**Background**

A state grid company repairs transformers and switchgear in regional workshops. They cut insulating board and plastic sheet on hand-fed saws, which is slow and leaves edges to be dressed. The company is calling a framework tender for a three-axis gantry CNC router, and other utilities may order from it. We plan for 120 machines a year. Control cabinet, vacuum top, tool magazine, chiller and way covers are separate lots. This brief covers the bare machine.

**Goals**

- Cut anywhere on a 2,600 x 1,300 mm sheet, with up to 800 kg on the table.
- Vertical stroke of at least 180 mm.
- Rapid speed of 24 m/min on all three axes.
- Spindle of 11 kW and 15,000 rpm, taking the workshops' BT40 holders and releasing them by air.
- Withstand a sideways cutting force of 1,000 N at the end of the tool holder.
- Return to a position within 0.01 mm.

**Constraints**

- Space, with all travels: 4.1 m wide, 3.1 m deep, 2.2 m high. Mass: 7 t at most.
- It stands on a workshop floor, without a pit, that may be 10 mm out of level.
- Supply: three-phase 380 V, 50 Hz, 15 kW; air at 0.6 MPa.
- The dust is fine and abrasive.
- The spindle must not drop when power fails. An emergency stop must be in reach on each side, 0.6 to 1.7 m above the floor.
- Workshop fitters must be able to part the machine from its cabinet and join it again without a wrong connection.
- Tender rules ask for wearing parts in standard sizes that several makers supply.
- Provide fixings for the separate lots.
- Works cost of the bare machine: about EUR 45,000.

# The design

Coordinates: x along the beam, y to the rear, z up from the floor.

## What the sheet and the cut ask for

The table with its blocks is estimated at 1,080 kg, so Y moves about 1,880 kg with a full load. Saddle and head are estimated at 160 kg each. The spindle gives 11,000 W / 1,571 rad/s = 7 N m, which is 1,000 N at the edge of a 14 mm cutter. The force in the brief is therefore a real one.

## Design decisions

**1. The table moves, along its short side.** Moving it along the long side would sweep 2 x 2,600 = 5,200 mm, and the room is 4,100. Along the short side it sweeps 2,600. A moving gantry would save depth, but it needs a screw at each side and a second drive kept in step. The cost aim decides for one central screw.

**2. Bed, gantry and table are grey iron castings.** Welded frames would need no core boxes, but every rib and way would be cut and welded 120 times a year. Castings place the iron where it is needed and damp the cutter. This also serves the cost aim. Beam and columns are one piece, because a bolted beam adds two joints to align. The beam is 525 mm high with 22 mm walls, 40 behind the rails; the bed's walls are 19 mm.

The strongest push from the X drive, 3,530 N at 972 mm above the column seats, gives 3.4 kN m. Over columns 3.07 m apart that is 1.1 kN up or down at each. Sixteen M20 bolts hold the columns and four 16 mm dowels locate them.

**3. Four rails under the table.** They stand 656 mm apart. Two rails 1,312 mm apart would double the span, and sag under a spread load grows with its fourth power. Eight blocks share 1,880 kg, or 2.3 kN each on average. All axes use size 35 roller guides. The Y rails stand 195 mm out over the bed's front.

**4. Ball screws driven 1:1, without reducers.** Thrust is 2π x 0.9 x torque / lead.

| Axis | Screw x lead | Speed at rapid | Torque needed | Motor, rated / peak | Thrust, rated / peak |
|---|---|---|---|---|---|
| X | 40 x 40 | 600 rpm | 7.1 N m for 1,000 N | 10 / 25 N m | 1,410 / 3,530 N |
| Y | 50 x 20 | 1,200 rpm | 3.5 N m for 1,000 N | 15 / 45 N m | 4,240 / 12,720 N |
| Z | 32 x 10 | 2,400 rpm | 2.8 N m for 160 kg | 6 / 18 N m | 3,390 / 10,180 N |

The X screw spans 3 m and is estimated to whip at about 800 rpm. A 20 mm lead would need 1,200 rpm, so X has a 40 mm lead. The couplings carry 60 N m against a peak of 45.

Pairs of 60 degree bearings hold X and Y at both ends. The far locknut stretches the screws by 0.11 and 0.06 mm, which takes up 3 K of warming. With that stretch and peak thrust, a Y bearing pair sees about 14 + 13 = 27 kN; this must be confirmed with the bearing's supplier. Y and Z have double nuts. X has a single nut preloaded by its balls, which is shorter and cheaper.

**5. The X nut sits at the saddle's right edge.** Its middle is 213 mm off centre, so the motor bracket can lie behind the saddle at the left end of travel. A central nut would push the motor out past the beam.

**6. The Z rails travel with the head.** Six blocks stay on the saddle, so no fixed rail hangs down toward the work. At the bottom of the stroke the cutting force acts 669 mm below the middle blocks. An outer block then takes 1,000 x 669 / (2 x 304) + 1,000 / 6 = 1.3 kN. The Z motor stands straight on its screw, since its top at 1,953 mm leaves no need for a belt. Its 8 N m brake holds the head's weight, which is 2.5 N m without friction.

**7. A bought motor spindle in a split seat.** It is 150 mm in diameter and oil cooled. A cap with eight M10 screws grips it over 200 mm. With the cap off, it is lowered 245 mm, until its top clears the head's front wall, and taken out forward. At the top of the stroke its empty nose stands 303 mm over the bare table, so 58 are left; whether the vacuum top fits under it must be checked. Nothing but the cap holds its 52 kg, so a lifting cradle that bears it before the screws are loosened has to be worked out.

**8. Room to stop.** Switches trip 4 mm past the travel. From rapid, the axes are estimated to stop in 12 mm (X), 19 mm (Y) and 6 mm up or 9 mm down (Z). The nuts meet their buffers after at least 47, 36 and 13 mm.

**9. Cables that cannot be crossed.** Ten lines lie side by side in a chain behind the beam: 86.5 mm of lines and nine 2 mm gaps make 104.5, in 115. A hanging loop takes up Z. Cables end in a box with four sockets of four sizes. Oil, air and grease end at six unions outside it, with threads of M8, M10, M12, M14, M16 and M18. Were they alike, oil could be joined to an air line.

## Making 120 a year

- **Bed, gantry, table:** sand cast in moulds stacked from cores, so walls need no draft, but each cell needs an opening for its core. They are too large for our mills; seats carry 0.4 mm and are ground, and holes other than the X and Y rails' are drilled in jigs.
- **Head:** cast the same way, rough milled, then ground.
- **Saddle, spindle clamp, brackets, tail blocks:** sand cast with draft and 2 mm of stock, then milled; the saddle's seats are then ground.
- **Caps, spacers, sleeves, feet:** turned from C45.
- **Nut shims:** laser cut, then ground to fit each machine.
- **Box, trays, cable arm, switch brackets:** laser cut and bent.
- **Bought:** guides, screws, bearings, servos of one 130 mm frame, one coupling type, spindle, chains, switches and sockets.

## Assembly and service

1. Fit 18 feet and level the bed.
2. Clamp each Y rail to its ground shoulder and drill the bed through it. No jig holds the hole pitch over such a length.
3. Fit the Y motor bracket, align it, then ream and pin it.
4. Lower the table and screw it to its blocks through eight openings in the top.
5. Pass the Y screw in from the front, pin the tail block and stretch the screw.
6. Set the gantry on the bed, push it square with jack screws, bolt it, then ream and pin it. The dowels lean 20 degrees so that the reamer passes under the pocket roofs.
7. Fit the X rails and motor bracket as on Y.
8. Build saddle, head and spindle on the bench and hang the unit on the X blocks.
9. Pass the X screw in from the right and stretch it.
10. Add switches, trays, chain, box and lines.

For service, the X and Y screws leave by the way they came. Their tail dowels have threads to pull them by.

## Check against the brief

The model that follows still lacks the spindle's lifting cradle, the stop button at the front and the screen round the head. All three hold up its release.

- **Sheet reach, 2,600 x 1,300:** met; both travels equal the table.
- **800 kg on the table:** to be tested for sag and off-centre loads; the average is 2.3 kN a block.
- **Stroke, 180 mm:** met, 220; a cutter that stands out 102 mm leaves 120 of it above the table.
- **24 m/min:** met at the motors' rated speeds; X whip to be tested.
- **Spindle and BT40:** met, but for the release by air, which is to be tested.
- **1,000 N:** met in drive thrust; X uses 71% of its rated torque before friction in the guides. Deflection to be tested.
- **0.01 mm return:** to be tested.
- **Space:** met; about 3.69 x 2.77 x 1.95 m with stop button, screw end and rear cables.
- **7 t:** met, 6.1 t estimated.
- **Floor, 10 mm:** met; the feet raise the bed 9 mm at full thread and lower it 7.
- **15 kW:** to be tested. The motor ratings add up to 16.3 kW, but feeding 1,000 N at 0.4 m/s takes only 0.4 kW. The spindle draws 22 A, or 14.5 kVA, and 33 A at its peak, so the greatest joint draw must be worked out and the inverter's current limit set to keep it within the supply.
- **Air, 0.6 MPa:** tool release to be tested; three 96 mm pistons, two of them less the 40 mm rod, give (3 x 7,238 - 2 x 1,257) mm² x 0.6 MPa = 11.5 kN.
- **No drop:** met by the Z brake.
- **Stops in reach:** met at the left, right and rear, with buttons at 1,090 mm on the left column's side and the right column's rear; missed at the front, which needs a button on the operator's panel. The panel comes with the cabinet, so the buyer has to put the button into that lot.
- **Reconnection:** met; the four sockets differ in size and the six hose unions in thread, so that no plug or hose fits another's place.
- **Standard wearing parts:** met, except that screw ends are finished to order. Their drawing goes out with each machine, so that any screw maker can supply a spare.
- **Fixings for the separate lots:** met, with tapped pads and 16 suction ports.
- **Dust:** to be tested with the way covers on; wipers, seals and rail caps are fitted, but the machine must not cut without its covers.
- **EUR 45,000:** not costed; this must be done before release. Decisions 1, 2 and 4 serve it.

Weak spots that stay open:

- 0.4 mm of stock asks for far truer castings than sand usually gives at 3.5 m. The fallback is about 5 mm and a planer mill; trial castings must settle which it is before release.
- The head is least stiff at the bottom of its stroke, so its deflection under 1,000 N has to be worked out there.
- There the bare chuck clears the table by only 2 mm, and the switch trips 4 mm past the travel. Only the controller's lower limit, raised by the tool's length and the vacuum top's thickness, guards the table. With a wrong length the turning cutter would strike iron and throw splinters, so the head needs a screen round it; how that clears the tool magazine has to be worked out.

design.py (build123d, millimetres) builds the pieces and their assembly, and ends with product, the parts list, where each made piece names the folder of its shop programs. Its other words: bodies: what moves as one, the first standing still; joins: how the copies of a body hold; joints: a tree, each at 0 in the pose drawn; lifts_off: kept on by its weight, or free to be pulled out; couples: gears, screws, belts and cables; cables: drawn only; order: each copy with the way it comes from, and how far; show: about six seconds of the product at work; carries: the load of its use; yearly: how many are made in a year; spec: the ratings, loads, sizes and flows of such a product; drives: what moves each axis; tools: tool points with their payload; unit: two parts of one bought reducer or screw; tolerances: datums, sizes and fits that matter, by piece. Part 1 of 5:

FILE: design.py
"""Fixed-gantry CNC router: the bare machine, with its three feed drives and its spindle."""

import math
from functools import cache
from typing import NamedTuple

from build123d import *
from build123d.topology import SkipClean


CUT, ASIDE = Mode.SUBTRACT, Mode.PRIVATE  # features that are set aside are added or cut together
PX, NX, PY, NY, PZ, NZ = (1, 0, 0), (-1, 0, 0), (0, 1, 0), (0, -1, 0), (0, 0, 1), (0, 0, -1)
SIDES = (-1, 1)

# ---------------------------------------------------------------- standard sizes
PITCH = {4: 0.7, 5: 0.8, 6: 1, 8: 1.25, 10: 1.5, 12: 1.75, 20: 2.5, 24: 3}
TAP_DRILL = {4: 3.3, 5: 4.2, 6: 5, 8: 6.8, 10: 8.5, 12: 10.2, 20: 17.5, 24: 21}
CLEARANCE = {4: 4.5, 5: 5.5, 6: 6.6, 8: 9, 10: 11, 12: 13.5, 20: 22}
COUNTERBORE = {6: 11, 8: 15, 10: 18, 12: 20}
SOCKET_HEAD = {4: (7, 3), 5: (8.5, 4), 6: (10, 5), 8: (13, 6), 10: (16, 8), 12: (18, 10)}  # ISO 4762: head, key
PULL_THREAD = {8: (5, 8), 16: (8, 16)}  # ISO 8735 dowels: size and depth of the thread in their outer end
PULL_OVERSIZE = 0.015  # their m6, which grips in a reamed hole
LOCK_WASHER = {6: (6.4, 10, 0.7), 8: (8.4, 13, 0.8)}  # serrated and conical, for socket heads: bore, outside, height when tight
STOCK = 2  # machining stock on castings
SKIM = 0.4  # bed, gantry and table are too large for the mills, so their seats carry grinding stock, not a planer's 5 mm
DRAFT = 1
POINT = 1  # a tapped hole ends in a cone
PLAY = 0.05  # a slip fit, on the diameter

# Roller guide, size 35: rail RGR35, flanged block RGW35CC, narrow block RGH35CA
RAIL_W, RAIL_H, RAIL_PITCH, RAIL_GRIP = 34, 30, 40, 18
RAIL_FLANK = [(16, 0), (17, 1), (17, 9), (13, 13), (13, 17), (17, 21), (17, 26), (13, 30)]
BLOCK_L, BLOCK_STEEL_L, BLOCK_GAP, BLOCK_W = 124, 79, 6.5, 70
FLANGED_W, FLANGED_H, FLANGED_T, FLANGED_HOLES = 100, 48, 13, (82, 62)
NARROW_H, NARROW_HOLES = 55, (50, 50)
SHOULDER_H, PUSH_GAP, WEDGE_POCKET = 5, 2, (20, 14, 4)  # datum shoulder; across the groove, pockets where the fitter wedges the rail home until it is screwed down
WHEEL_CORNER = 0.5  # what the wheel leaves at a shoulder's root, under the rail's chamfer
WEDGE_AT, RAIL_CAP_T = RAIL_W / 2 + PUSH_GAP + WEDGE_POCKET[1] / 2, 3.5

# AC servo, 130 frame: 110 pilot, four M8 on a 145 circle, 22 shaft
SERVO_W, SERVO_PILOT, SERVO_PILOT_H, SERVO_PCD, SERVO_FLANGE_T = 130, 110, 6, 145, 12
SHAFT_D, SHAFT_L, ROTOR_JOURNAL = 22, 55, 25
ENCODER_D, ENCODER_L = 88, 32
POWER_PLUG_X, ENCODER_PLUG_X, PLUG_REACH, END_BELL_L = 84, 62, 30, 38
COUPLING_D, COUPLING_Z, COUPLING_L, SCREW_END_Z = 66, 26, 68, 64
BEARING_W, SEAL_W, LOCKNUT_L, CAP_T, CAP_SPIGOT, BUFFER_SEAT, SHIM_T = 15, 7, 20, 14, 6, 4, 5.6
CAP_GAP = 0.5  # under a cap's flange, so that its screws clamp the outer rings
STRETCH_GAP = 1  # between a screw's shoulder and its tail bearings: the locknut draws X 0.11 and Y 0.06 into it, for 3 K of warming

# ---------------------------------------------------------------- travels
X_TRAVEL, Y_TRAVEL, Z_TRAVEL, RAPID = 2600, 1300, 220, 400
SPINDLE_Y = -300
Z_RANGE = (12 - Z_TRAVEL, 12)  # at its lower end the bare chuck still clears the table; the controller raises that end by the tool's length
TRIP = 4  # the limit switches trip so far past the travel

# ---------------------------------------------------------------- bed
BED_HALF, BED_FRONT, BED_BOTTOM, BED_DECK = 1025, -1405, 100, 368
BED_REAR = 1095
BED_WALL, BED_RIB, BED_FLANGE, BED_LIP, BED_BAYS = 19, 13, 14, 30, 7
LEDGE_CORE_Z, WING_CORE_Z, UNDER_PAD = 398, 382, 40
TROUGH_HALF, TROUGH_FLOOR = 300, 287
Y_RAILS_X, Y_RAIL_SEAT, Y_RAIL_FRONT, Y_RAIL_L, Y_WEDGE_PITCH = (-984, -328, 328, 984), 439, -1600, 2600, 160
LEDGE_TOP = Y_RAIL_SEAT + SHOULDER_H
RAW_LEDGE_TOP, LEDGES_X = LEDGE_TOP + SKIM, ((TROUGH_HALF - 4, 379), (953, 1035))
BED_SECTION = [(BED_HALF, BED_BOTTOM), (BED_HALF, 405), (LEDGES_X[1][1], 415), *[(x, RAW_LEDGE_TOP) for x in LEDGES_X[1][::-1]], (LEDGES_X[1][0], 404), (921, BED_DECK),
               (404, BED_DECK), (371, 408), (LEDGES_X[0][1], 416), *[(x, RAW_LEDGE_TOP) for x in LEDGES_X[0][::-1]], (LEDGES_X[0][0], 416),
               (TROUGH_HALF, 412), (TROUGH_HALF, TROUGH_FLOOR + 20), (TROUGH_HALF - 20, TROUGH_FLOOR)]
WING_HALF, WING_DEPTH, WING_BLEND, WING_TOP, WING_RAMP = 1685, 465, 120, 430, 62
JACK_BOSS_Y, JACK_BOSS_H = 441, 36  # behind the columns, for the screws that push the gantry square
PEDESTAL_X, PEDESTAL_L = (48, 95), 107
FACE_PAD_H, FACE_PADS_X, FACE_PADS_Z = 4, ((TROUGH_HALF, 424), (901, BED_HALF)), ((BED_BOTTOM, 146), (325, BED_DECK))
WING_PAD, WING_PAD_HOLES = (1428, WING_HALF, 210, WING_TOP), [(x, z) for x in (1496, 1571, 1646) for z in (275, 360)]
DECK_PAD_X, DECK_PAD_Y, DECK_PAD_SIZE = 660, -1000, (66, 174, 10)
FEET = [(s * x, y) for s in SIDES for x, y in ((473, -1360), (980, -1360), (980, -663), (980, -30), (980, 425), (1638, 42), (1638, 418))]
FEET += [(s * x, BED_REAR - 45) for s in SIDES for x in (473, 980)]
FOOT_D, FOOT_RIM, FOOT_H, FOOT_TOP_D, FOOT_BOSS = 118, 36, 62, 46, (90, 36)
STUD_D, STUD_HEX, STUD_HEX_H, STUD_L, STUD_TOE = 24, 27, 9, 76, (20, 18)

# ---------------------------------------------------------------- gantry: beam and columns are one casting
COLUMN_W, COLUMN_DEPTH = 300, 432
COLUMN_IN, COLUMN_X = WING_HALF - COLUMN_W, WING_HALF - COLUMN_W / 2
BEAM_LEFT, BEAM_RIGHT, BEAM_BOTTOM, BEAM_TOP = -WING_HALF, 1800, 1130, 1655
X_RAILS_Z, X_RAIL_SEAT, X_RAIL_LEFT, X_RAIL_L = (1204, 1600), -12, -1693, 3500
X_SCREW_Y, X_SCREW_Z = 45, sum(X_RAILS_Z) / 2
BAND_Y, CHANNEL_Y, BAND_BOTTOM = X_RAIL_SEAT - SHOULDER_H, 113, 1163
SLOPE_TOP_Y, SLOPE_FOOT_Z = 285, 1510
RAW_BAND_Y = BAND_Y - SKIM
BEAM_SECTION = [(0, BEAM_BOTTOM), (0, BAND_BOTTOM), (RAW_BAND_Y, BAND_BOTTOM), (RAW_BAND_Y, 1262), (CHANNEL_Y, 1277), (CHANNEL_Y, 1527), (RAW_BAND_Y, 1552),
                (RAW_BAND_Y, BEAM_TOP), (SLOPE_TOP_Y, BEAM_TOP), (COLUMN_DEPTH, SLOPE_FOOT_Z), (COLUMN_DEPTH, BEAM_BOTTOM)]
BEAM_ROOM = [(28, 1152), (28, 1244), (135, 1257), (135, 1545), (28, 1566), (28, 1633), (276, 1633), (410, 1501), (410, 1152)]
BEAM_WINDOW = [(210, 1236), (210, 1560), (248, 1560), (340, 1469), (340, 1236)]
BEAM_WALL, BEAM_RIB, BEAM_BAYS, COLUMN_WALL, BRACKET_PAD_T = 22, 16, 9, 24, 36
HAUNCH_Z, HAUNCH_X = 1008, 945
POCKET_W, POCKET_Z, POCKET_DEPTH, SIDE_POCKETS_Y, COLUMN_BOLT_IN = 105, (462, 580), 80, (112, 308), 40
COLUMN_BOLT_L, COLUMN_DOWEL_LEAN = 65, 20
BEAM_PADS_X, BEAM_PAD_SIZE, SHORT_PAD_X = (1245, 1455, WING_HALF - 22), (44, 106), 577
TOP_PADS_X, TOP_PAD_Y, TOP_PAD_SIZE = (SHORT_PAD_X, 1115, 1645), 82, (46, 8)
TOP_BOSS, TOP_BOSS_D, CHANNEL_PAD = (900, 165), 50, (-1544, -1500, 1462, 1482)
LUG, LUG_H, REAR_LUGS_Z = 42, 10, (599, 1077)  # small square pads for the covers
TAIL_BOSS = (1780, 1860, 190, 103)  # from, to, back, half height

# ---------------------------------------------------------------- table (its origin lies under its middle)
TABLE_L, TABLE_W, TABLE_Y, TABLE_TOP = X_TRAVEL, Y_TRAVEL, -545, 677
TABLE_SEAT = Y_RAIL_SEAT + NARROW_H
TABLE_BOTTOM, TUNNEL_TOP, TABLE_DECK, RIM_T, RIM_W, RIM_OVER = 497, 555, 665, 30, 34, 14
TABLE_SKIN, TABLE_WALL, TABLE_RIB, TABLE_LIP, WELL_SEAT = 16, 18, 14, 30, 76
INNER_WINDOWS_Y, INNER_WINDOW_Z = ((40, 230), (440, 595)), (572, 633)
TOP_RIBS_Y, TOP_RIB_W, TOP_HOLE_PITCH = (-416, -208, 0, 208, 416), 26, 210
TUNNELS_X = ((-1090, -885), (-435, 435), (885, 1090))
Y_BLOCKS_Y, WELL, WELL_FRAME, WELL_FLOOR = (-335, 335), (142, 110), 25, 25
FRONT_WINDOWS_X, SIDE_WINDOWS_Y, WINDOW_Z, WINDOW_R = ((466, 633), (688, 845), (1125, 1250)), ((25, 372), (425, 595)), (535, 633), 24
CROSS_RIBS_Y, TABLE_SIDE_HOLES = (-398, 0, 398), [(y, z) for y in (-615, 0, 615) for z in (509, 628)]
PORTS, PORT_D = [(s * x, t * y) for s in SIDES for t in SIDES for x in (452, 1115) for y in (162, 485)], 44

# ---------------------------------------------------------------- saddle
SADDLE_HALF, SADDLE_Z, SADDLE_BACK = 270, (1135, 1735), X_RAIL_SEAT - FLANGED_H
SADDLE_SEAT, SADDLE_FACE = -150, -144
X_BLOCK_X, Z_RAIL_X, Z_BLOCKS_Z = 218, 116, (1196, 1348, 1500)
SADDLE_PAD, SADDLE_STRIP = (46, 40), 18
SADDLE_SIDE_Y, SADDLE_SIDE_TAPS_Z, SADDLE_SIDE_SINKS_Z = -102, (1270, 1362, 1454, 1583), (1160, 1246, 1560, 1642)
Z_SCREW_Y, Z_CHANNEL_HALF, Z_CHANNEL_FLOOR, Z_CHANNEL_BACK = -122, 56, -72, (70, -61)  # back: half width, face
Z_HOSE_X, Z_HOSE_Z = -49, 1340  # where the Z nut's grease hose comes through the channel's floor
SADDLE_WEB, ARM_X, ARM_W, ARM_Z = -120, -180, 140, 1690

# ---------------------------------------------------------------- head and spindle
HEAD_HALF, HEAD_FRONT, HEAD_Z, HEAD_BACK = 128, -400, (1105, 1789), SADDLE_SEAT - FLANGED_H
HEAD_FLANGE_HALF, HEAD_FLANGE_Y = 139, -232
HEAD_ROOM = (97, -382, -220)  # half width, front, back
HEAD_WINDOW, HEAD_BAR_Z, CLAMP_ROOM = (80, 1452, 1640, 22), 1412, (115, 1325)
HEAD_PANELS_Z, HEAD_PANEL_Y, HEAD_PANEL_DEPTH = ((1425, 1530), (1544, 1648), (1662, 1800)), (-384, -252), 14
HEAD_NOTCH_Y, HEAD_NOTCH_HALF, HEAD_NOTCH_Z = (-345, -270), 70, 1770
HEAD_SIDE_HOLES, HEAD_SIDE_Y = ((1367, 60), (1481, 80), (1598, 80), (1706, 50)), -312
HEAD_PADS = ((110, 138, 1716, HEAD_Z[1]), (100, 131, 1420, 1450), (115, 136, 1095, 1152))
HEAD_FRONT_HOLES, HEAD_FRONT_HOLE_D = [(s * 70, z) for s in SIDES for z in (1431, 1676)], 20
HEAD_FLANGE_HOLES = [(-213, z) for z in (1114, 1298, 1365, 1466, 1607, 1767)]
Z_RAIL_BOTTOM, Z_RAIL_L = HEAD_Z[0], HEAD_Z[1] - HEAD_Z[0]
CLAMP_Z, CLAMP_L, CLAMP_HALF, CLAMP_FLAT, CLAMP_DEPTH, CLAMP_EDGE, CLAMP_GAP = 1108, 200, 112, 50, 100, 36, 1
CLAMP_SCREW_X, CLAMP_SCREWS_Z, CLAMP_GRIP = 95, (22, 74, 126, 178), 22
SPINDLE_D, GAUGE_Z, SPINDLE_L, NOSE_D, RELEASE_D, RELEASE_L = 150, 977, 500, 115, 110, 180
TAPER_D, TAPER_L, HOLDER_FLANGE_D, HOLDER_L = 44.45, 65.4, 63, 90  # BT40, 7:24
HOLDER_FLANGE_Z, DRIVE_KEY, DRIVE_SLOT = (-27, -2), (15.9, 23, 32, 9), (16.1, 22.6, 21)  # MAS 403: width, from the axis, (to,) length
CUTTER_D, CUTTER_L, CUTTER_OUT = 6, 135, 102


class Drive(NamedTuple):
    """One feed drive. Its frame has z along the screw, from the motor's flange, and y toward the slide that it moves."""
    frame: Plane
    screw: float
    lead: float
    journal: float
    land: float  # shoulder that the seals run on
    bearing: float
    seal: float
    cap: float
    cap_pcd: float
    locknut: float
    buffer: tuple  # diameter, and how far it stands out of the cap
    motor: float  # length without the encoder
    pocket: float  # end of the coupling pocket
    bracket: float  # length of the motor bracket
    tail: float  # inner face of the tail block
    nut: tuple  # DIN 69051: body, flange, bolt circle, across flats, flange thickness, length, screw size
    nut_at: float  # face that the nut's flange lies on
    reach: float  # from the screw to the slide


X_MOTOR_X, Y_SCREW_Z = -1440, 391
Y_MOTOR_Y, Z_MOTOR_Z = 550, 1753
# Past the travel, the nuts meet their buffers after 47 and 195 on X, 36 and 64 on Y, 13 and 17 on Z; from rapid they stop in 12, 19 and 6 or 9.
X = Drive(Plane((X_MOTOR_X, X_SCREW_Y, X_SCREW_Z), PZ, PX), 40, 40, 30, 38, 62, 52, 105, 84, 48, (66, 14), 152, 145, 226,
          1788 - X_MOTOR_X, (70, 100, 85, 75, 14, 102, 8), 250 - X_MOTOR_X, X_SCREW_Y - SADDLE_BACK)
Y = Drive(Plane((0, Y_MOTOR_Y, Y_SCREW_Z), PX, NY), 50, 20, 35, 45, 72, 62, 114, 94, 56, (76, 16), 205, 145, 226,
          Y_MOTOR_Y + 1298, (75, 110, 93, 85, 18, 160, 10), Y_MOTOR_Y + 780, TABLE_SEAT - Y_SCREW_Z)
Z = Drive(Plane((0, Z_SCREW_Y, Z_MOTOR_Z), PX, NZ), 32, 10, 25, 32, 62, 52, 92, 77, 43, (50, 18), 168, 126, 180,
          Z_MOTOR_Z - 1162, (50, 80, 65, 62, 14, 110, 8), 334, Z_SCREW_Y - HEAD_BACK)
BRACKET_RISE, BRACKET_BASE, BRACKET_BASE_T, BRACKET_WALL = 60, (117, 15), 25, 22  # axis over the base; its half width and start
BRACKET_BOLTS, BRACKET_DOWELS = [(s * 100, z) for s in SIDES for z in (58, 133, 208)], [(-100, 95), (100, 170)]
Z_BRACKET_HALF, Z_BRACKET_EAR, Z_BRACKET_FLANGE = 50, (94, 22, 34), 16  # ear: half width, thickness, start
Z_BRACKET_BOLTS, Z_BRACKET_DOWELS = [(s * 78, z) for s in SIDES for z in (52, 160)], [(-78, 88), (78, 124)]
Z_TAIL_BOSS, Z_TAIL_PLATE, Z_TAIL_BEARING, Z_TAIL_SEAT = (72, 30), (166, 76, 14), 52, 1132  # bearing 6205
Z_TAIL_BOLTS, Z_TAIL_DOWELS = ([(s * 70, y) for s in SIDES for y in places] for places in ((-24, 8), (-8,)))


class Tail(NamedTuple):
    """A tail block, with the sleeve and washer that stretch its screw."""
    radius: float
    length: float
    rise: float
    foot: tuple  # inner and outer half width, thickness, length
    bolts: tuple  # size, half spacing, places along the screw
    sleeve: tuple
    washer: tuple


TAILS = {X: Tail(52, 67, 40, (40, 77, 25, 67), (10, 63, (13, 54)), (62, 26), (54, 8)),
         Y: Tail(55, 57, 50, (44, 91, 32, 88), (12, 72, (20, 68)), (82, 35), (62, 12))}


class NutBracket(NamedTuple):
    body: tuple  # half width at the base and at the far end, depth past the screw, corner radius
    length: tuple  # at the base and at the far end
    base: tuple  # half width, length, thickness
    bolts: tuple  # size, half spacing, places along the screw


NUT_BRACKETS = {X: NutBracket((74, 56, 49, 40), (80, 74), (100, 80, 22), (10, 87, (-20, -60))),
                Y: NutBracket((83, 80, 51, 30), (86, 52), (83, 148, 24), (12, 65, (-28, -136))),  # the front screws are sunk through the body
                Z: NutBracket((43, 42, 40, 20), (70, 66), (63, 70, 20), (8, 53, (-17, -53)))}

# ---------------------------------------------------------------- switches and stop buttons
SWITCH_D, SWITCH_L, SWITCH_OUT, SWITCH_GAP = 12, 45, 22, 4  # inductive, M12 x 1; its two nuts set the gap
ANGLE_T, ANGLE_W, ANGLE_FOOT, ANGLE_REACH, ANGLE_HOLES = 3, 40, 56, 70, [(s * 11, -44) for s in SIDES]
DOG, DOG_HOLES, Y_DOG_Y, Z_DOG_Y, Z_SWITCH_Z = (28, 40, 12), (-10, 10), 600, -216, 1200
STOP_Z, STOP_X, STOP_BOX, STOP_FOOT, STOP_HOLES, STOP_GLAND = 1090, 1585, (72, 56), (104, 4), 88, (15, 16)

# ---------------------------------------------------------------- cable runs
SPINDLE_LINES = {"spindle power": 13.5, "oil feed": 10, "oil return": 10, "release air": 8, "purge air": 6, "spindle signals": 8}
LOOP = {"Z limit": 5, **SPINDLE_LINES, "Z power": 12, "Z encoder": 8, "grease": 6}
FIXED = {"X power": 11, "X encoder": 8, "X left limit": 5, "X right limit": 5, "Y power": 12, "Y encoder": 8, "Y front limit": 5, "Y rear limit": 5,
         "left stop": 6, "right stop": 6, "gantry earth": 6, "table grease": 6}
SIZES, LANE_GAP, SQUEEZE = LOOP | FIXED, 2, 0.3


class Chain(NamedTuple):
    """An energy chain. Its places are measured along "way", which points from its two ends to its bend."""
    inside: tuple  # height, width
    outside: tuple
    radius: float
    bent: int  # links in the bend
    links: int
    way: tuple
    middle: tuple  # of its track
    ends: tuple  # the fixed and the moving pivot
    screws: tuple  # size, length, and places from an end's pivot

    @property
    def pitch(self):
        return 2 * self.radius * math.sin(math.pi / 2 / self.bent)

    @property
    def bend(self):
        return round(((self.links - self.bent) * self.pitch + sum(self.ends)) / 2)

    def at(self, along, up):
        """up: -1 in the lower run, 0 in the middle of the bend, 1 in the upper run."""
        return Plane(self.middle, self.way, PZ).location * Pos(along, 0, self.outside[0] / 2 + (1 + up) * self.radius)


class ClampBar(NamedTuple):
    lines: dict
    size: tuple
    axis: float  # height of the lines
    holes: float
    gap: float = LANE_GAP


REAR_PAD_Y, TRAY_T, TRAY_L, TRAY_Z, TRAYS_X = COLUMN_DEPTH + 6, 3, 1500, 1150, (-1500, 2)
TRAY_LEDGE, TRAY_TROUGH, TRAY_WALL, TRAY_BACK = 104, 150, 60, 108
TRAY_PATH = [(0, TRAY_BACK), (0, TRAY_WALL), (TRAY_LEDGE, TRAY_WALL), (TRAY_LEDGE, 0), (TRAY_LEDGE + TRAY_TROUGH, 0), (TRAY_LEDGE + TRAY_TROUGH, TRAY_WALL)]
TRAY_BOLTS = [(x, TRAY_BACK - 16) for x in range(50, TRAY_L, 350)]
CHAIN_Y, CHAIN_TAIL = REAR_PAD_Y + TRAY_LEDGE + TRAY_TROUGH / 2, 3  # tail: links that always lie before the bend
Y_CHAIN_X, Y_CHAIN_RIBS = -520, (17, 25, -510, 340, 22)  # inner and outer half width, from, to, height
X_CHAIN = Chain((35, 115), (50, 140), 175, 6, 26, PX, (0, CHAIN_Y, TRAY_Z + TRAY_T), (-170, 20), (5, 16, [(x, s * 40) for x in (-45, -80) for s in SIDES]))
Y_CHAIN = Chain((18, 18), (26, 30), 50, 5, 33, NY, (Y_CHAIN_X, 0, BED_DECK), (-360, -40), (4, 12, [(-24, 0), (-42, 0)]))
LOOP_CLAMP, HANG_CLAMP = ClampBar(LOOP, (22, 136, 40), X_CHAIN.outside[0] / 2, 122), ClampBar(SPINDLE_LINES, (22, 94, 24), 12, 80)
LEDGE_CLAMP = ClampBar({name: SIZES[name] for name in ("right stop", "X right limit")}, (16, 44, 16), 8, 32, 3)  # it holds these leads clear of the trays' cut ends
LEDGE_CLAMPS_X = (25, TRAY_L / 2, TRAY_L - 25)
CLAMP_BEHIND, ARM_CLAMP_Y, HEAD_CLAMP, SADDLE_CLAMP = 118, 180, (-318, 1655), (-210, 1672)  # behind: from a chain's pivot
HEAD_CABLE_Z, HEAD_CABLE_HOLE, HANG_Z = 1716, (80, 40), 1516
ARM_T, ARM_R, ARM_END, ARM_WING = 12, 16, 692, (100, 150)  # the wing at its end carries the chain
ARM_SHELF_Z = TRAY_Z + TRAY_T + 2 * X_CHAIN.radius - ARM_T
ARM_PATH = [(SADDLE_FACE + 2, ARM_Z), (SLOPE_TOP_Y - 5, ARM_Z), (SLOPE_TOP_Y - 5 + ARM_Z - ARM_SHELF_Z, ARM_SHELF_Z), (ARM_END, ARM_SHELF_Z)]
ARM_BOLTS = [(s * 55, y) for s in SIDES for y in (-124, -80)]
VALVE_SIZE, VALVE_Z, TABLE_VALVE_Z, VALVE_HOLES = (150, 26, 36), 1702, 590, 132
VALVE_OUTLETS, OUTLET_Y, OUTLET_END = (8, 24, 40), 8, 28
X_CABLE_HOLE = (X_MOTOR_X - X.motor, X_SCREW_Z + 74, 64, 50)


# ---------------------------------------------------------------- connector box and hose unions
class Shell(NamedTuple):
    """A heavy-duty bulkhead socket. No two are of one size, so no plug fits another's."""
    size: str
    holes: tuple
    cut: tuple
    contacts: tuple  # along and across, beside the earth contact
    amps: int
    cables: tuple


SOCKETS = {"Socket": Shell("16B", (103, 32), (82, 35), (3, 2), 35, ("spindle power",)),
           "Servo socket": Shell("24B", (130, 32), (108, 35), (6, 2), 40, ("Z power", "X power", "Y power")),
           "Signal socket": Shell("10B", (83, 32), (60, 35), (7, 6), 10, ("spindle signals", "Z encoder", "X encoder", "Y encoder")),
           "Switch socket": Shell("6B", (70, 32), (48, 35), (6, 4), 10, ("left stop", "X left limit", "Z limit", "X right limit", "right stop", "Y front limit", "Y rear limit"))}
SOCKET_PITCH, SOCKET_W, SOCKET_FLANGE, SOCKET_DEPTH = 56, 43, 4, 20
BOX_X, BOX_Z, BOX_SIZE, BOX_T, BOX_LIP, PAD_H = -1450, 140, (400, 160, 245), 3, 28, 5
BOX_BOLTS = [(s * 160, z) for s in SIDES for z in (60, 170)]
LID_BOLTS = [(x, z) for x in (-170, 0, 170) for z in (BOX_LIP - 8, BOX_SIZE[2] - BOX_LIP + 8)]
GASKET_W, GASKET_T, LID_GAP = 10, 3, 2  # the lid squeezes it by a third
ENTRY_SIZE, ENTRY_CUT, ENTRY_HOLES, ENTRY_Y = (332, 62, 14), (290, 50), (316, 44), 80
EARTH_BAR, EARTH_BAR_AT, EARTH_BAR_HOLES, EARTH_WAYS = (120, 12, 12), (60, 50), 104, (-30, -10, 10, 30)
EARTH_LUG, TOOTHED_WASHER, LID_EARTH, GANTRY_EARTH = (12, 1.5, 26), (6.4, 11, 0.7), (120, 30), (-1420, 640)
UNION_PITCH, UNION_REACH = 36, 45
# Thread and pitch of each union. No two are alike, so no hose fits another's.
ON_UNIONS = {"grease": (8, 1), "purge air": (12, 1.5), "release air": (14, 1.5), "oil return": (18, 1.5), "oil feed": (16, 1.5), "table grease": (10, 1)}
UNION_BRACKET_AT, UNION_BRACKET_SIZE, UNION_BOLTS = (330, 300), (210, 70, 58), [(s * 60, 42) for s in SIDES]


# ---------------------------------------------------------------- features
def plane(axis, at):
    """The sketch plane across an axis. Its coordinates are the other two, in order."""
    return {"X": Plane.YZ.offset(at), "Y": Plane.XZ.offset(-at), "Z": Plane.XY.offset(at)}[axis]


def point(axis, at, u, v):
    return {"X": (at, u, v), "Y": (u, at, v), "Z": (u, v, at)}[axis]


def push(sketch, axis, start, end, mode, draft):
    return extrude(sketch, abs(end - start), dir=point(axis, math.copysign(1, end - start), 0, 0), taper=draft, mode=mode).solids()


def facing(axis, start, end, sketch):
    """A sketch's faces on their plane, looking the way that they are extruded."""
    way = Vector(point(axis, end - start, 0, 0))
    return [f if f.normal_at().dot(way) > 0 else -f for f in (plane(axis, start) * sketch).faces()]


def prism(axis, outline, start, end, mode=Mode.ADD, r=0, draft=0):
    with BuildSketch() as section:
        Polygon(*outline, align=None)
        if r:
            fillet(section.vertices(), r)
    return push(facing(axis, start, end, section.sketch), axis, start, end, mode, draft)


def pads(axis, rectangles, start, end, mode=Mode.ADD, r=0, draft=0):
    with BuildSketch() as section:
        for u0, u1, v0, v1 in rectangles:
            with Locations(((u0 + u1) / 2, (v0 + v1) / 2)):
                RectangleRounded(abs(u1 - u0), abs(v1 - v0), r) if r else Rectangle(abs(u1 - u0), abs(v1 - v0))
    return push(facing(axis, start, end, section.sketch), axis, start, end, mode, draft)


def rounds(axis, centres, d, start, end, mode=Mode.ADD):
    with BuildSketch() as section:
        with Locations(*centres):
            Circle(d / 2)
    return push(facing(axis, start, end, section.sketch), axis, start, end, mode, 0)


def hexagon(flats, start, end, mode=Mode.ADD):
    with BuildSketch() as section:
        RegularPolygon(flats / 2, 6, major_radius=False)
    push(facing("Z", start, end, section.sketch), "Z", start, end, mode, 0)


def turned(profile, mode=Mode.ADD):
    """Revolves (diameter, z) corners about Z."""
    with BuildSketch(Plane.XZ) as section:
        Polygon(*[(d / 2, z) for d, z in profile], align=None)
    revolve(section.sketch, Axis.Z, mode=mode)


def ring(bore, outside, start, end, edge=0):
    """The profile of a ring with chamfered edges."""
    if not edge:
        return [(bore, start), (outside, start), (outside, end), (bore, end)]
    return [(bore, start + edge), (bore + 2 * edge, start), (outside - 2 * edge, start), (outside, start + edge),
            (outside, end - edge), (outside - 2 * edge, end), (bore + 2 * edge, end), (bore, end - edge)]


def cell(axis, outline, start, end, corner):
    """A cored room with all its corners filled in."""
    with BuildPart(mode=ASIDE) as room:
        prism(axis, outline, start, end)
        chamfer(room.edges(), corner)
    return [room.part.solid()]


def cells(rectangles, start, end, corner):
    return [room for a, b, c, d in rectangles for room in cell("Z", [(a, c), (b, c), (b, d), (a, d)], start, end, corner)]


def openings(rooms, lip, start, end):
    """The prints that carry the rooms' cores, and leave a lip round each."""
    with BuildSketch() as section:
        for u0, u1, v0, v1 in (inset(room, lip) for room in rooms):
            with Locations(((u0 + u1) / 2, (v0 + v1) / 2)):
                Rectangle(u1 - u0, v1 - v0)
        chamfer(section.vertices(), lip)
    return push(facing("Z", start, end, section.sketch), "Z", start, end, ASIDE, 0)


def bent(path, thickness, radius, start, end):
    """Sheet bent along a path of (y, z) corners, from x = start to end. The metal lies to the left of the path."""
    corners = [Vector(*p) for p in path]
    ways = [(b - a).normalized() for a, b in zip(corners, corners[1:])]
    lefts = [Vector(-w.Y, w.X) for w in ways]
    far = [p + (a + b) * (thickness / (1 + a.dot(b))) for p, a, b in zip(corners, [lefts[0], *lefts], [*lefts, lefts[-1]])]
    with BuildSketch() as section:
        Polygon(*corners, *far[::-1], align=None)
        for near, other, a, b in zip(corners[1:], far[1:], ways, ways[1:]):
            inner, outer = (other, near) if a.cross(b).Z > 0 else (near, other)
            fillet(section.vertices().sort_by_distance(inner)[0], radius)
            fillet(section.vertices().sort_by_distance(outer)[0], radius + thickness)
    push(facing("X", start, end, section.sketch), "X", start, end, Mode.ADD, 0)


def around(centres, width, height):
    return [(u - width / 2, u + width / 2, v - height / 2, v + height / 2) for u, v in centres]


def inset(rectangle, by):
    return tuple(c - s * by for c, s in zip(rectangle, SIDES * 2))


def grid(spacing, centres=((0, 0),)):
    return [(u + s * spacing[0] / 2, v + t * spacing[1] / 2) for u, v in centres for s in SIDES for t in SIDES]


def circle(diameter, angles):
    return [(diameter / 2 * math.cos(math.radians(a)), diameter / 2 * math.sin(math.radians(a))) for a in angles]


def both(rectangles):
    """Rectangles and their mirror images about u = 0."""
    return [(*sorted((s * u0, s * u1)), v0, v1) for u0, u1, v0, v1 in rectangles for s in SIDES]


def symmetric(half):
    return [*half, *[(-u, v) for u, v in reversed(half)]]


def bays(start, end, count, rib):
    pitch = (end - start + rib) / count
    return [(start + k * pitch, start + (k + 1) * pitch - rib) for k in range(count)]


def between(start, end, ribs, rib):
    """The spans that ribs at the given places leave."""
    edges = [start, *[r + s * rib / 2 for r in ribs for s in SIDES], end]
    return list(zip(edges[::2], edges[1::2]))


class Seat(NamedTuple):
    """A machined flat: it looks along "up" and lies at "at". The stock over it is cut away within the rectangle."""
    name: str
    up: str
    at: float
    rectangles: list
    stock: float = STOCK + 1


def machined(*seats):
    add([stock for s in seats for stock in pads(s.up[1], s.rectangles, s.at, s.at + float(s.up[0] + "1") * s.stock, ASIDE)], mode=CUT)


class Holes(NamedTuple):
    """A pattern of holes that are drilled "along" from the level "at". kind: tap, clear (both by screw size), ream or drill."""
    name: str
    kind: str
    size: float
    along: str
    at: float
    centres: list
    depth: float
    sink: float = 0  # depth of the counterbore
    lead: float = 0  # stock or slope before the level
    lean: float = 0  # of the drill, about Y

    @property
    def way(self):
        return Vector(point(self.along[1], float(self.along[0] + "1"), 0, 0)).rotate(Axis.Y, self.lean)

    @property
    def mouths(self):
        return [Vector(point(self.along[1], self.at, u, v)) for u, v in self.centres]

    @property
    def drill(self):
        return {"tap": TAP_DRILL, "clear": CLEARANCE}.get(self.kind, {}).get(self.size, self.size)

    @property
    def drill_depth(self):
        return self.depth + (math.ceil(3 * PITCH[self.size]) if self.kind == "tap" else 0)

    def seats(self, sink=None):
        """Where the heads of the screws bear."""
        return [Plane(p + self.way * (self.sink if sink is None else sink), z_dir=-self.way).location for p in self.mouths]


def drilled(*patterns):
    tools = []
    for holes in patterns:
        steps = [(COUNTERBORE[holes.size], holes.sink)] if holes.sink else []
        steps += [(holes.size if holes.kind == "tap" else holes.drill, holes.depth)]
        profile, top = [(0, holes.lead)], holes.lead
        for d, depth in steps:
            profile, top = [*profile, (d, top), (d, -depth)], -depth
        with BuildPart(mode=ASIDE) as tool:
            turned([*profile, (0, top - POINT * (holes.kind == "tap"))])
        tools += [place * tool.part.solid() for place in holes.seats(0)]
    with SkipClean():
        add(tools, mode=CUT)


def threads(*patterns):
    """Tapped holes, as the product lists them."""
    return [{"male": False, "d": h.size, "pitch": PITCH[h.size], "from": tuple(p), "to": tuple(p + h.way * h.depth)}
            for h in patterns if h.kind == "tap" for p in h.mouths]


def thread(male, d, pitch, start, end):
    return {"male": male, "d": d, "pitch": pitch, "from": (0, 0, start), "to": (0, 0, end)}


def rail_holes(length):
    count = int((length - RAIL_PITCH) // RAIL_PITCH) + 1
    return [(length - (count - 1) * RAIL_PITCH) / 2 + k * RAIL_PITCH for k in range(count)]


def spots(frames, centres, axis):
    """Places (x, y, z) of some frames, as coordinates across an axis."""
    places = [tuple((frame * Pos(*centre)).position) for frame in frames for centre in centres]
    return [tuple(round(c, 3) for k, c in enumerate(p) if k != "XYZ".index(axis)) for p in places]


def on(drive, axis, centres):
    """Places (x, z) of a drive's frame, as coordinates across an axis of the machine."""
    return spots([drive.frame.location], [(x, 0, z) for x, z in centres], axis)


def tail_bolts(drive, start=0):
    _, half, places = TAILS[drive].bolts
    return [(s * half, start + z) for s in SIDES for z in places]


def tail_dowels(drive, start=0):
    _, half, places = TAILS[drive].bolts
    return [(s * half, start + sum(places) / 2) for s in SIDES]


def nut_bracket_bolts(drive, start=0):
    _, half, places = NUT_BRACKETS[drive].bolts
    return [(s * half, start + z) for s in SIDES for z in places]


def nut_bracket_dowels(drive, start=0):
    _, half, places = NUT_BRACKETS[drive].bolts
    return [(s * half, start + sum(places) / 2) for s in SIDES]


def angle_bolts(frames, axis):
    return spots([frame.location for frame in frames], [(x, 0, z) for x, z in ANGLE_HOLES], axis)


def pair(spacing):
    return [(0, s * spacing / 2) for s in SIDES]


def lanes(sizes, gap=LANE_GAP):
    """The middles of cables that lie side by side, from the middle of them all."""
    places, start = {}, -(sum(sizes.values()) + gap * (len(sizes) - 1)) / 2
    for name, d in sizes.items():
        places[name], start = start + d / 2, start + d + gap
    return places


# ---------------------------------------------------------------- where switches, dogs, chains and clamps stand
FLIP = Rot(180, 0, 0)
Y_RANGE = (SPINDLE_Y - Y_TRAVEL / 2 - TABLE_Y, SPINDLE_Y + Y_TRAVEL / 2 - TABLE_Y)
SIDE_PAD_X, DOG_LEAD = -1041, DOG[1] / 2 + TRIP  # a switch trips at a target's leading edge; on X the target is the cable arm
Y_DOG_X, Z_DOGS_Z = SIDE_PAD_X - ANGLE_REACH, [Z_SWITCH_Z - end - s * DOG_LEAD for s, end in zip(SIDES, Z_RANGE)]
Y_SWITCHES = [Plane((SIDE_PAD_X, TABLE_Y + Y_DOG_Y + end + s * DOG_LEAD, TABLE_SEAT - DOG[2] - SWITCH_GAP - SWITCH_OUT), PY, PZ) for s, end in zip(SIDES, Y_RANGE)]
X_SWITCHES = [Plane((ARM_X + s * ((X_TRAVEL + ARM_W) / 2 + TRIP), REAR_PAD_Y, ARM_SHELF_Z - SWITCH_GAP - SWITCH_OUT), PX, PZ) for s in SIDES]
Z_SWITCHES = [Plane((-HEAD_FLANGE_HALF - DOG[2] - SWITCH_GAP - SWITCH_OUT, SADDLE_SEAT, Z_SWITCH_Z), PZ, PX)]
AT_STOPS = [Plane((-WING_HALF, COLUMN_DEPTH / 2, STOP_Z), NZ, NX).location, Plane((STOP_X, COLUMN_DEPTH, STOP_Z), PZ, PY).location]
X_CHAIN_ENDS = [X_CHAIN.at(end, up) for end, up in zip(X_CHAIN.ends, SIDES)]
Y_CHAIN_ENDS = [Y_CHAIN.at(Y_CHAIN.ends[0], -1), Y_CHAIN.at(Y_CHAIN.ends[1], 1) * FLIP]
AT_LOOP_CLAMPS = [Pos(TRAYS_X[0] + 40, CHAIN_Y, TRAY_Z + TRAY_T), *[end * Pos(-CLAMP_BEHIND, 0, -LOOP_CLAMP.axis) for end in X_CHAIN_ENDS],
                  Pos(ARM_X, ARM_CLAMP_Y, ARM_Z + ARM_T) * Rot(0, 0, 90)]
LEDGE_CLAMP_Y = ANGLE_REACH - lanes(LEDGE_CLAMP.lines, LEDGE_CLAMP.gap)["X right limit"]  # that lead drops straight into its lane
AT_LEDGE_CLAMPS = [Pos(start + x, REAR_PAD_Y + LEDGE_CLAMP_Y, TRAY_Z + TRAY_WALL + TRAY_T) * Rot(0, 0, 180) for start in TRAYS_X for x in LEDGE_CLAMPS_X]
AT_HANG_CLAMPS = [Plane((-HEAD_HALF, *HEAD_CLAMP), NZ, NX).location, Plane((SADDLE_CLAMP[0], SADDLE_SEAT, SADDLE_CLAMP[1]), PZ, NY).location]
AT_UNION_BRACKET = Plane((-WING_HALF - PAD_H, *UNION_BRACKET_AT), PY, PZ).location

# ---------------------------------------------------------------- bed
Y_RAIL_SCREWS_Y = [y for z in rail_holes(Y_RAIL_L) if (y := Y_RAIL_FRONT + z) > BED_FRONT + RAIL_PITCH / 2]
Y_WEDGES = [(x + math.copysign(WEDGE_AT, x), y) for x in Y_RAILS_X for y in range(round(Y_RAIL_SCREWS_Y[1]), BED_REAR - Y_WEDGE_PITCH // 2, Y_WEDGE_PITCH)]
Y_BRACKET_PAD = (-BRACKET_BASE[0] - 5, BRACKET_BASE[0] + 5, Y_MOTOR_Y - Y.bracket - 5, Y_MOTOR_Y - BRACKET_BASE[1] + 5)
Y_TAIL_SEAT, Y_BRACKET_SEAT = Y_SCREW_Z - TAILS[Y].rise, Y_SCREW_Z - BRACKET_RISE
PEDESTALS = both([(*PEDESTAL_X, BED_FRONT, BED_FRONT + PEDESTAL_L)])
COLUMN_BOLTS = [(s * COLUMN_X + u, v) for s in SIDES for u, v in
                [*grid((52, COLUMN_DEPTH - 2 * COLUMN_BOLT_IN), [(0, COLUMN_DEPTH / 2)]),
                 *[(t * (COLUMN_W / 2 - COLUMN_BOLT_IN), y) for t in SIDES for y in SIDE_POCKETS_Y]]]
COLUMN_EDGES_X = [s * x for s in SIDES for x in (COLUMN_IN + LUG / 2, WING_HALF - LUG / 2)]
BED_CELLS_X, BED_CELLS_Y = bays(TROUGH_HALF + BED_WALL, BED_HALF - BED_WALL, 2, BED_RIB), bays(BED_FRONT + BED_WALL, BED_REAR - BED_WALL, BED_BAYS, BED_RIB)
FOOT_BOSSES = around(FEET, FOOT_BOSS[0], FOOT_BOSS[0])
BOX_PAD = (BOX_X - BOX_SIZE[0] / 2, BOX_X + BOX_SIZE[0] / 2, BOX_Z + 30, BOX_Z + BOX_SIZE[2] - 30)
BOX_Y = WING_DEPTH + PAD_H
UNION_PAD = around([(UNION_BRACKET_AT[0], UNION_BRACKET_AT[1] + UNION_BRACKET_SIZE[2] / 2)], *UNION_BRACKET_SIZE[::2])
EARTH_BAR_BOLTS = [(EARTH_BAR_AT[0] + s * EARTH_BAR_HOLES / 2, EARTH_BAR_AT[1]) for s in SIDES]
Y_SWITCH_PADS = [(f.origin.Y - 25, f.origin.Y + 25, f.origin.Z - ANGLE_FOOT, LEDGE_TOP) for f in Y_SWITCHES]


def groove(centre, side, start, end):
    """Across and along a rail's groove, with the stock on its shoulder. The rail is pushed against the shoulder from "side"."""
    return (*sorted((centre - side * (RAIL_W / 2 - SKIM), centre + side * (RAIL_W / 2 + PUSH_GAP))), start, end)


def column_dowels(level, depth):
    """They lean out of the side pockets, so that drill, reamer and puller pass under the pockets' roofs."""
    out = COLUMN_W / 2 - COLUMN_BOLT_IN + (level - WING_TOP) * math.tan(math.radians(COLUMN_DOWEL_LEAN))
    return [Holes("column dowels", "ream", 16, "-Z", level, [(s * COLUMN_X + t * out, y + t * 36) for s in SIDES], depth, lead=4, lean=t * COLUMN_DOWEL_LEAN)
            for t, y in zip(SIDES, SIDE_POCKETS_Y)]


Y_GROOVES = [groove(x, math.copysign(1, x), BED_FRONT - 10, BED_REAR + 10) for x in Y_RAILS_X]
BED_SEATS = [
    Seat("ledge tops", "+Z", LEDGE_TOP, both([(a - 10, b + 10, BED_FRONT - 10, BED_REAR + 10) for a, b in LEDGES_X])),
    Seat("rail seats", "+Z", Y_RAIL_SEAT, Y_GROOVES),
    *[Seat("datum shoulder", "+X" if x > 0 else "-X", x - math.copysign(RAIL_W / 2, x), [(BED_FRONT - 10, BED_REAR + 10, Y_RAIL_SEAT + WHEEL_CORNER, LEDGE_TOP + 1)]) for x in Y_RAILS_X],
    Seat("column seats", "+Z", WING_TOP, both([(COLUMN_IN - 10, WING_HALF + 20, -10, JACK_BOSS_Y)])),
    Seat("tail block seats", "+Z", Y_TAIL_SEAT, both([(PEDESTAL_X[0] - 5, PEDESTAL_X[1] + 5, BED_FRONT - 5, BED_FRONT + PEDESTAL_L + 5)])),
    Seat("motor bracket seat", "+Z", Y_BRACKET_SEAT, [inset(Y_BRACKET_PAD, -5)])]
BED_HOLES = [
    Holes("rail screws", "tap", 8, "-Z", Y_RAIL_SEAT, [(x, y) for x in Y_RAILS_X for y in Y_RAIL_SCREWS_Y], 20),
    Holes("jack screws", "tap", 12, "-Y", WING_DEPTH, [(x, WING_TOP + JACK_BOSS_H / 2) for x in COLUMN_EDGES_X], WING_DEPTH - JACK_BOSS_Y + 4),
    Holes("column bolts", "tap", 20, "-Z", WING_TOP, COLUMN_BOLTS, 36),
    *column_dowels(WING_TOP, 26),
    Holes("tail block screws", "tap", 12, "-Z", Y_TAIL_SEAT, on(Y, "Z", tail_bolts(Y, Y.tail)), 26),
    Holes("tail block dowels", "ream", 8, "-Z", Y_TAIL_SEAT, on(Y, "Z", tail_dowels(Y, Y.tail)), 16),
    Holes("motor bracket screws", "tap", 12, "-Z", Y_BRACKET_SEAT, on(Y, "Z", BRACKET_BOLTS), 26),
    Holes("motor bracket dowels", "ream", 8, "-Z", Y_BRACKET_SEAT, on(Y, "Z", BRACKET_DOWELS), 16),
    Holes("deck pads", "tap", 8, "-Z", BED_DECK + DECK_PAD_SIZE[2], [(s * DECK_PAD_X, DECK_PAD_Y + t * 60) for s in SIDES for t in (-1, 0, 1)], 16),
    Holes("feet", "tap", STUD_D, "+Z", BED_BOTTOM, FEET, FOOT_BOSS[1] + 2 * PITCH[STUD_D]),
    Holes("way cover pads", "tap", 8, "+Y", BED_FRONT - FACE_PAD_H,
          [(s * (x + t * 40), z) for s in SIDES for x in map(lambda p: sum(p) / 2, FACE_PADS_X) for t in SIDES for z in (122, 346)], 14),
    Holes("magazine pads", "tap", 12, "+Y", -FACE_PAD_H, [(s * x, z) for s in SIDES for x, z in WING_PAD_HOLES], 16),
    Holes("connector box", "tap", 8, "-Y", BOX_Y, [(BOX_X + x, BOX_Z + z) for x, z in BOX_BOLTS], 16),
    Holes("earth bar", "tap", 6, "-Y", BOX_Y, [(BOX_X + x, BOX_Z + z) for x, z in EARTH_BAR_BOLTS], 17),
    Holes("union bracket", "tap", 8, "+X", -WING_HALF - PAD_H, spots([AT_UNION_BRACKET], [(x, 0, z) for x, z in UNION_BOLTS], "X"), 16),
    Holes("chain end", "tap", Y_CHAIN.screws[0], "-Z", BED_DECK, spots(Y_CHAIN_ENDS[:1], Y_CHAIN.screws[2], "Z"), 10),
    Holes("limit switches", "tap", 6, "+X", SIDE_PAD_X, angle_bolts(Y_SWITCHES, "X"), 16)]


def bed_cores():
    """The cells under the trough, the decks and the wings follow the outside, and open downward within a flange."""
    floor, deck, trough = BED_BOTTOM + BED_FLANGE, BED_DECK - BED_WALL, TROUGH_FLOOR - BED_WALL
    across, along = BED_CELLS_X, BED_CELLS_Y
    (x0, x1), (x2, x3) = across
    inner = [(x0, floor), (x1, floor), (x1, deck), (395, deck), (354, LEDGE_CORE_Z), (x0, LEDGE_CORE_Z)]
    outer = [(x2, floor), (x3, floor), (x3, LEDGE_CORE_Z), (973, LEDGE_CORE_Z), (930, deck), (x2, deck)]
    wing, ramp, blend = (BED_WALL, WING_DEPTH - BED_WALL), COLUMN_IN - WING_RAMP, BED_HALF + WING_BLEND - 8
    root = [(BED_HALF, wing[0] + BED_HALF - blend), (blend, wing[0]), (ramp - BED_RIB, wing[0]), (ramp - BED_RIB, wing[1]),
            (blend, wing[1]), (BED_HALF, wing[1] - BED_HALF + blend)]
    tip = [(ramp, floor), (WING_HALF - BED_WALL, floor), (WING_HALF - BED_WALL, WING_CORE_Z), (ramp + 41, WING_CORE_Z), (ramp, deck - 8)]
    middle = [(-TROUGH_HALF, TROUGH_HALF, *y) for y in along]
    pad = inset(Y_BRACKET_PAD, BED_WALL)
    cores = cells(middle, floor, trough, 8)
    cores += pads("Z", [(*pad[:2], max(c, pad[2]), min(d, pad[3])) for c, d in along if c < pad[3] and d > pad[2]], trough - 10, Y_BRACKET_SEAT - UNDER_PAD, ASIDE)
    for s in SIDES:
        cores += [core for section in (inner, outer) for y in along for core in cell("Y", [(s * x, z) for x, z in section], *y, 6)]
        cores += cell("Z", [(s * x, y) for x, y in root], floor, deck, 6) + cell("Y", [(s * x, z) for x, z in tip], *wing, 6)
    rooms = middle + both([(*x, *y) for x in across for y in along] + [(BED_HALF, ramp - BED_RIB, *wing), (ramp, WING_HALF - BED_WALL, *wing)])
    return cores + openings(rooms, BED_LIP, BED_BOTTOM, floor)

@cache
def cast_bed():
    """The bed as poured. Its mould is built up from cores, so its walls have no draft."""
    with BuildPart() as bed:
        prism("Y", symmetric(BED_SECTION), BED_FRONT, BED_REAR)
        for s in SIDES:
            prism("Z", [(s * x, y) for x, y in ((BED_HALF, -WING_BLEND), (BED_HALF + WING_BLEND, 0), (WING_HALF, 0), (WING_HALF, WING_DEPTH),
                                                (BED_HALF + WING_BLEND, WING_DEPTH), (BED_HALF, WING_DEPTH + WING_BLEND))], BED_BOTTOM, BED_DECK)
            prism("Y", [(s * x, z) for x, z in ((COLUMN_IN - WING_RAMP, BED_DECK), (WING_HALF, BED_DECK), (WING_HALF, WING_TOP + SKIM),
                                                (COLUMN_IN, WING_TOP + SKIM))], 0, WING_DEPTH)
        pads("Z", PEDESTALS, TROUGH_FLOOR, Y_TAIL_SEAT + SKIM)
        pads("Z", [(-PEDESTAL_X[0], PEDESTAL_X[0], BED_FRONT, BED_FRONT + PEDESTAL_L)], TROUGH_FLOOR, TROUGH_FLOOR + 10)
        pads("Z", [Y_BRACKET_PAD], TROUGH_FLOOR, Y_BRACKET_SEAT + SKIM, r=10)
        pads("Z", around([(s * DECK_PAD_X, DECK_PAD_Y) for s in SIDES], *DECK_PAD_SIZE[:2]), BED_DECK, BED_DECK + DECK_PAD_SIZE[2])
        pads("Y", both([(*x, *z) for x in FACE_PADS_X for z in FACE_PADS_Z]), BED_FRONT, BED_FRONT - FACE_PAD_H)
        pads("Y", both([WING_PAD]), 0, -FACE_PAD_H)
        pads("Y", around([(x, WING_TOP + JACK_BOSS_H / 2) for x in COLUMN_EDGES_X], LUG, JACK_BOSS_H), JACK_BOSS_Y, WING_DEPTH)
        pads("Y", [BOX_PAD], WING_DEPTH, BOX_Y)
        pads("X", UNION_PAD, -WING_HALF, -WING_HALF - PAD_H)
        inner, outer, start, end, height = Y_CHAIN_RIBS
        pads("Z", [(Y_CHAIN_X + a, Y_CHAIN_X + b, c, d) for a, b, c, d in both([(inner, outer, start, end)])], BED_DECK, BED_DECK + height)
        pads("X", Y_SWITCH_PADS, -BED_HALF, SIDE_PAD_X)
        pads("Z", Y_GROOVES, Y_RAIL_SEAT + SKIM, RAW_LEDGE_TOP, CUT)
        pads("Z", around(Y_WEDGES, *WEDGE_POCKET[1::-1]), LEDGE_TOP - WEDGE_POCKET[2], RAW_LEDGE_TOP, CUT)
        add(bed_cores(), mode=CUT)
        pads("Z", FOOT_BOSSES, BED_BOTTOM, BED_BOTTOM + FOOT_BOSS[1])
    return bed.part


def make_bed():
    with BuildPart() as bed:
        add(cast_bed())
        machined(*BED_SEATS)
        drilled(*BED_HOLES)
    return bed.part


FOOT_PROFILE = [(0, 0), (FOOT_D - 4, 0), (FOOT_D, 2), (FOOT_D, FOOT_RIM), (FOOT_TOP_D, FOOT_H), (STUD_TOE[0] + 2, FOOT_H),
                (STUD_TOE[0], FOOT_H - 1), (STUD_TOE[0], FOOT_H - STUD_TOE[1] - 2), (0, FOOT_H - STUD_TOE[1] - 2)]


def make_foot_pad():
    with BuildPart() as pad:
        turned(FOOT_PROFILE)
    return pad.part


STUD_RELIEF = (19.5, 7)
STUD_TOE_D = STUD_TOE[0] - 0.3


def make_foot_stud():
    """Its toe turns in the pad while a spanner on the hexagon levels the bed."""
    top, neck = STUD_HEX_H + STUD_L, STUD_HEX_H + STUD_RELIEF[1]
    with BuildPart() as stud:
        hexagon(STUD_HEX, 0, STUD_HEX_H)
        turned([(0, -STUD_TOE[1]), (STUD_TOE_D - 2, -STUD_TOE[1]), (STUD_TOE_D, 1 - STUD_TOE[1]), (STUD_TOE_D, 0), (0, 0)])
        turned([(0, STUD_HEX_H), (STUD_RELIEF[0], STUD_HEX_H), (STUD_RELIEF[0], neck), (STUD_D, neck), (STUD_D, top - 2), (STUD_D - 4, top), (0, top)])
    return stud.part


# ---------------------------------------------------------------- gantry
X_RAIL_SCREWS_X = [X_RAIL_LEFT + z for z in rail_holes(X_RAIL_L)]
X_WEDGES = [(x, z + WEDGE_AT) for z in X_RAILS_Z for x in X_RAIL_SCREWS_X]
X_BRACKET_SEAT, X_TAIL_SEAT = X_SCREW_Y + BRACKET_RISE, X_SCREW_Y + TAILS[X].rise
X_BRACKET_PAD = (X_MOTOR_X + BRACKET_BASE[1], X_MOTOR_X + X.bracket, X_SCREW_Z - BRACKET_BASE[0], X_SCREW_Z + BRACKET_BASE[0])
X_TAIL_BOSS = (*TAIL_BOSS[:2], X_SCREW_Z - TAIL_BOSS[3], X_SCREW_Z + TAIL_BOSS[3])
X_TAIL_PADS = [(TAIL_BOSS[0] + 4, TAIL_BOSS[1], *sorted((X_SCREW_Z + s * 42, X_SCREW_Z + s * 82))) for s in SIDES]
X_GROOVES = [(c, d, a, b) for z in X_RAILS_Z for a, b, c, d in [groove(z, 1, BEAM_LEFT - 5, BEAM_RIGHT + 5)]]
BEAM_CELLS = bays(BEAM_LEFT + BEAM_WALL, BEAM_RIGHT - BEAM_WALL, BEAM_BAYS, BEAM_RIB)
COLUMN_CELLS = bays(POCKET_Z[1] + COLUMN_WALL, BEAM_BOTTOM, 2, BEAM_RIB)
REAR_WINDOWS = around([(sum(c) / 2, 1330) for c in BEAM_CELLS], 220, 140)
COLUMN_WINDOWS = around([(s * COLUMN_X, z) for s in SIDES for z in (730, 970)], 150, 140)
X_SWITCH_PADS = [(f.origin.X - 25, f.origin.X + 25, f.origin.Z - ANGLE_FOOT - 3, f.origin.Z) for f in X_SWITCHES]
TRAY_SCREWS = [(start + x, TRAY_Z + z) for start in TRAYS_X for x, z in TRAY_BOLTS]
TRAY_PAD = (TRAYS_X[0], TRAYS_X[1] + TRAY_L, TRAY_Z + TRAY_WALL, TRAY_Z + TRAY_BACK)
COLUMN_FOOT_CORES = [(-126, 126, 184, 236), *[(*x, *y) for x in ((-126, -72), (72, 126)) for y in ((24, 42), (378, 408))]]
COLUMN_SHAFT, HAUNCH_OPENING = (104, 230), (1130, 1260, 150, 340)
HAUNCH_ROOM = [(COLUMN_IN - 4, HAUNCH_Z + 24), (COLUMN_IN - 4, BEAM_BOTTOM), (HAUNCH_X + 88, BEAM_BOTTOM)]
END_LUGS = [(LUG / 2 + 8, BAND_BOTTOM + 20), (COLUMN_DEPTH - LUG / 2, BAND_BOTTOM + 14)]
INNER_LUGS = [(y, z) for y in (LUG / 2, COLUMN_DEPTH - LUG / 2) for z in (495, 942)]
FRONT_LUGS, REAR_LUGS = [(x, 495) for x in COLUMN_EDGES_X], [(s * (WING_HALF - LUG / 2), z) for s in SIDES for z in REAR_LUGS_Z]
TOP_PADS = [(s * x, TOP_PAD_Y) for s in SIDES for x in TOP_PADS_X]
GANTRY_SEATS = [
    Seat("column feet", "-Z", WING_TOP, both([(COLUMN_IN - 5, WING_HALF + 5, -5, COLUMN_DEPTH + 5)])),
    Seat("bands", "-Y", BAND_Y, [(BEAM_LEFT - 5, BEAM_RIGHT + 5, BAND_BOTTOM - BEAM_PAD_SIZE[1] - 5, BEAM_TOP + 5)]),
    Seat("rail seats", "-Y", X_RAIL_SEAT, X_GROOVES),
    *[Seat("datum shoulder", "+Z", z - RAIL_W / 2, [(BEAM_LEFT - 5, BEAM_RIGHT + 5, BAND_Y - 1, X_RAIL_SEAT - WHEEL_CORNER)]) for z in X_RAILS_Z],
    Seat("motor bracket seat", "-Y", X_BRACKET_SEAT, [inset(X_BRACKET_PAD, -3)]),
    Seat("tail block seats", "-Y", X_TAIL_SEAT, [inset(pad, -3) for pad in X_TAIL_PADS])]
GANTRY_HOLES = [
    Holes("rail screws", "tap", 8, "+Y", X_RAIL_SEAT, [(x, z) for z in X_RAILS_Z for x in X_RAIL_SCREWS_X], 20),
    Holes("column bolts", "clear", 20, "+Z", WING_TOP, COLUMN_BOLTS, POCKET_Z[0] - WING_TOP + 1),
    *column_dowels(POCKET_Z[0], POCKET_Z[0] - WING_TOP + 7),
    Holes("motor bracket screws", "tap", 12, "+Y", X_BRACKET_SEAT, on(X, "Y", BRACKET_BOLTS), 25),
    Holes("motor bracket dowels", "ream", 8, "+Y", X_BRACKET_SEAT, on(X, "Y", BRACKET_DOWELS), 16),
    Holes("tail block screws", "tap", 10, "+Y", X_TAIL_SEAT, on(X, "Y", tail_bolts(X, X.tail)), 24),
    Holes("tail block dowels", "ream", 8, "+Y", X_TAIL_SEAT, on(X, "Y", tail_dowels(X, X.tail)), 16),
    Holes("top pads", "tap", 8, "-Z", BEAM_TOP + TOP_PAD_SIZE[1], TOP_PADS, 14),
    Holes("end lugs", "tap", 8, "-X", BEAM_RIGHT + LUG_H, END_LUGS, 14),
    Holes("left column lugs", "tap", 8, "-X", -COLUMN_IN + LUG_H, INNER_LUGS, 14),
    Holes("right column lugs", "tap", 8, "+X", COLUMN_IN - LUG_H, INNER_LUGS, 14),
    Holes("cable trays", "tap", 8, "-Y", REAR_PAD_Y, TRAY_SCREWS, 16),
    Holes("left stop button", "tap", 5, "+X", -WING_HALF, spots(AT_STOPS[:1], pair(STOP_HOLES), "X"), 14),
    Holes("right stop button", "tap", 5, "-Y", COLUMN_DEPTH, spots(AT_STOPS[1:], pair(STOP_HOLES), "Y"), 14),
    Holes("earth", "tap", 6, "-Y", COLUMN_DEPTH, [GANTRY_EARTH], 12),
    Holes("limit switches", "tap", 6, "-Y", REAR_PAD_Y, angle_bolts(X_SWITCHES, "Y"), 16)]
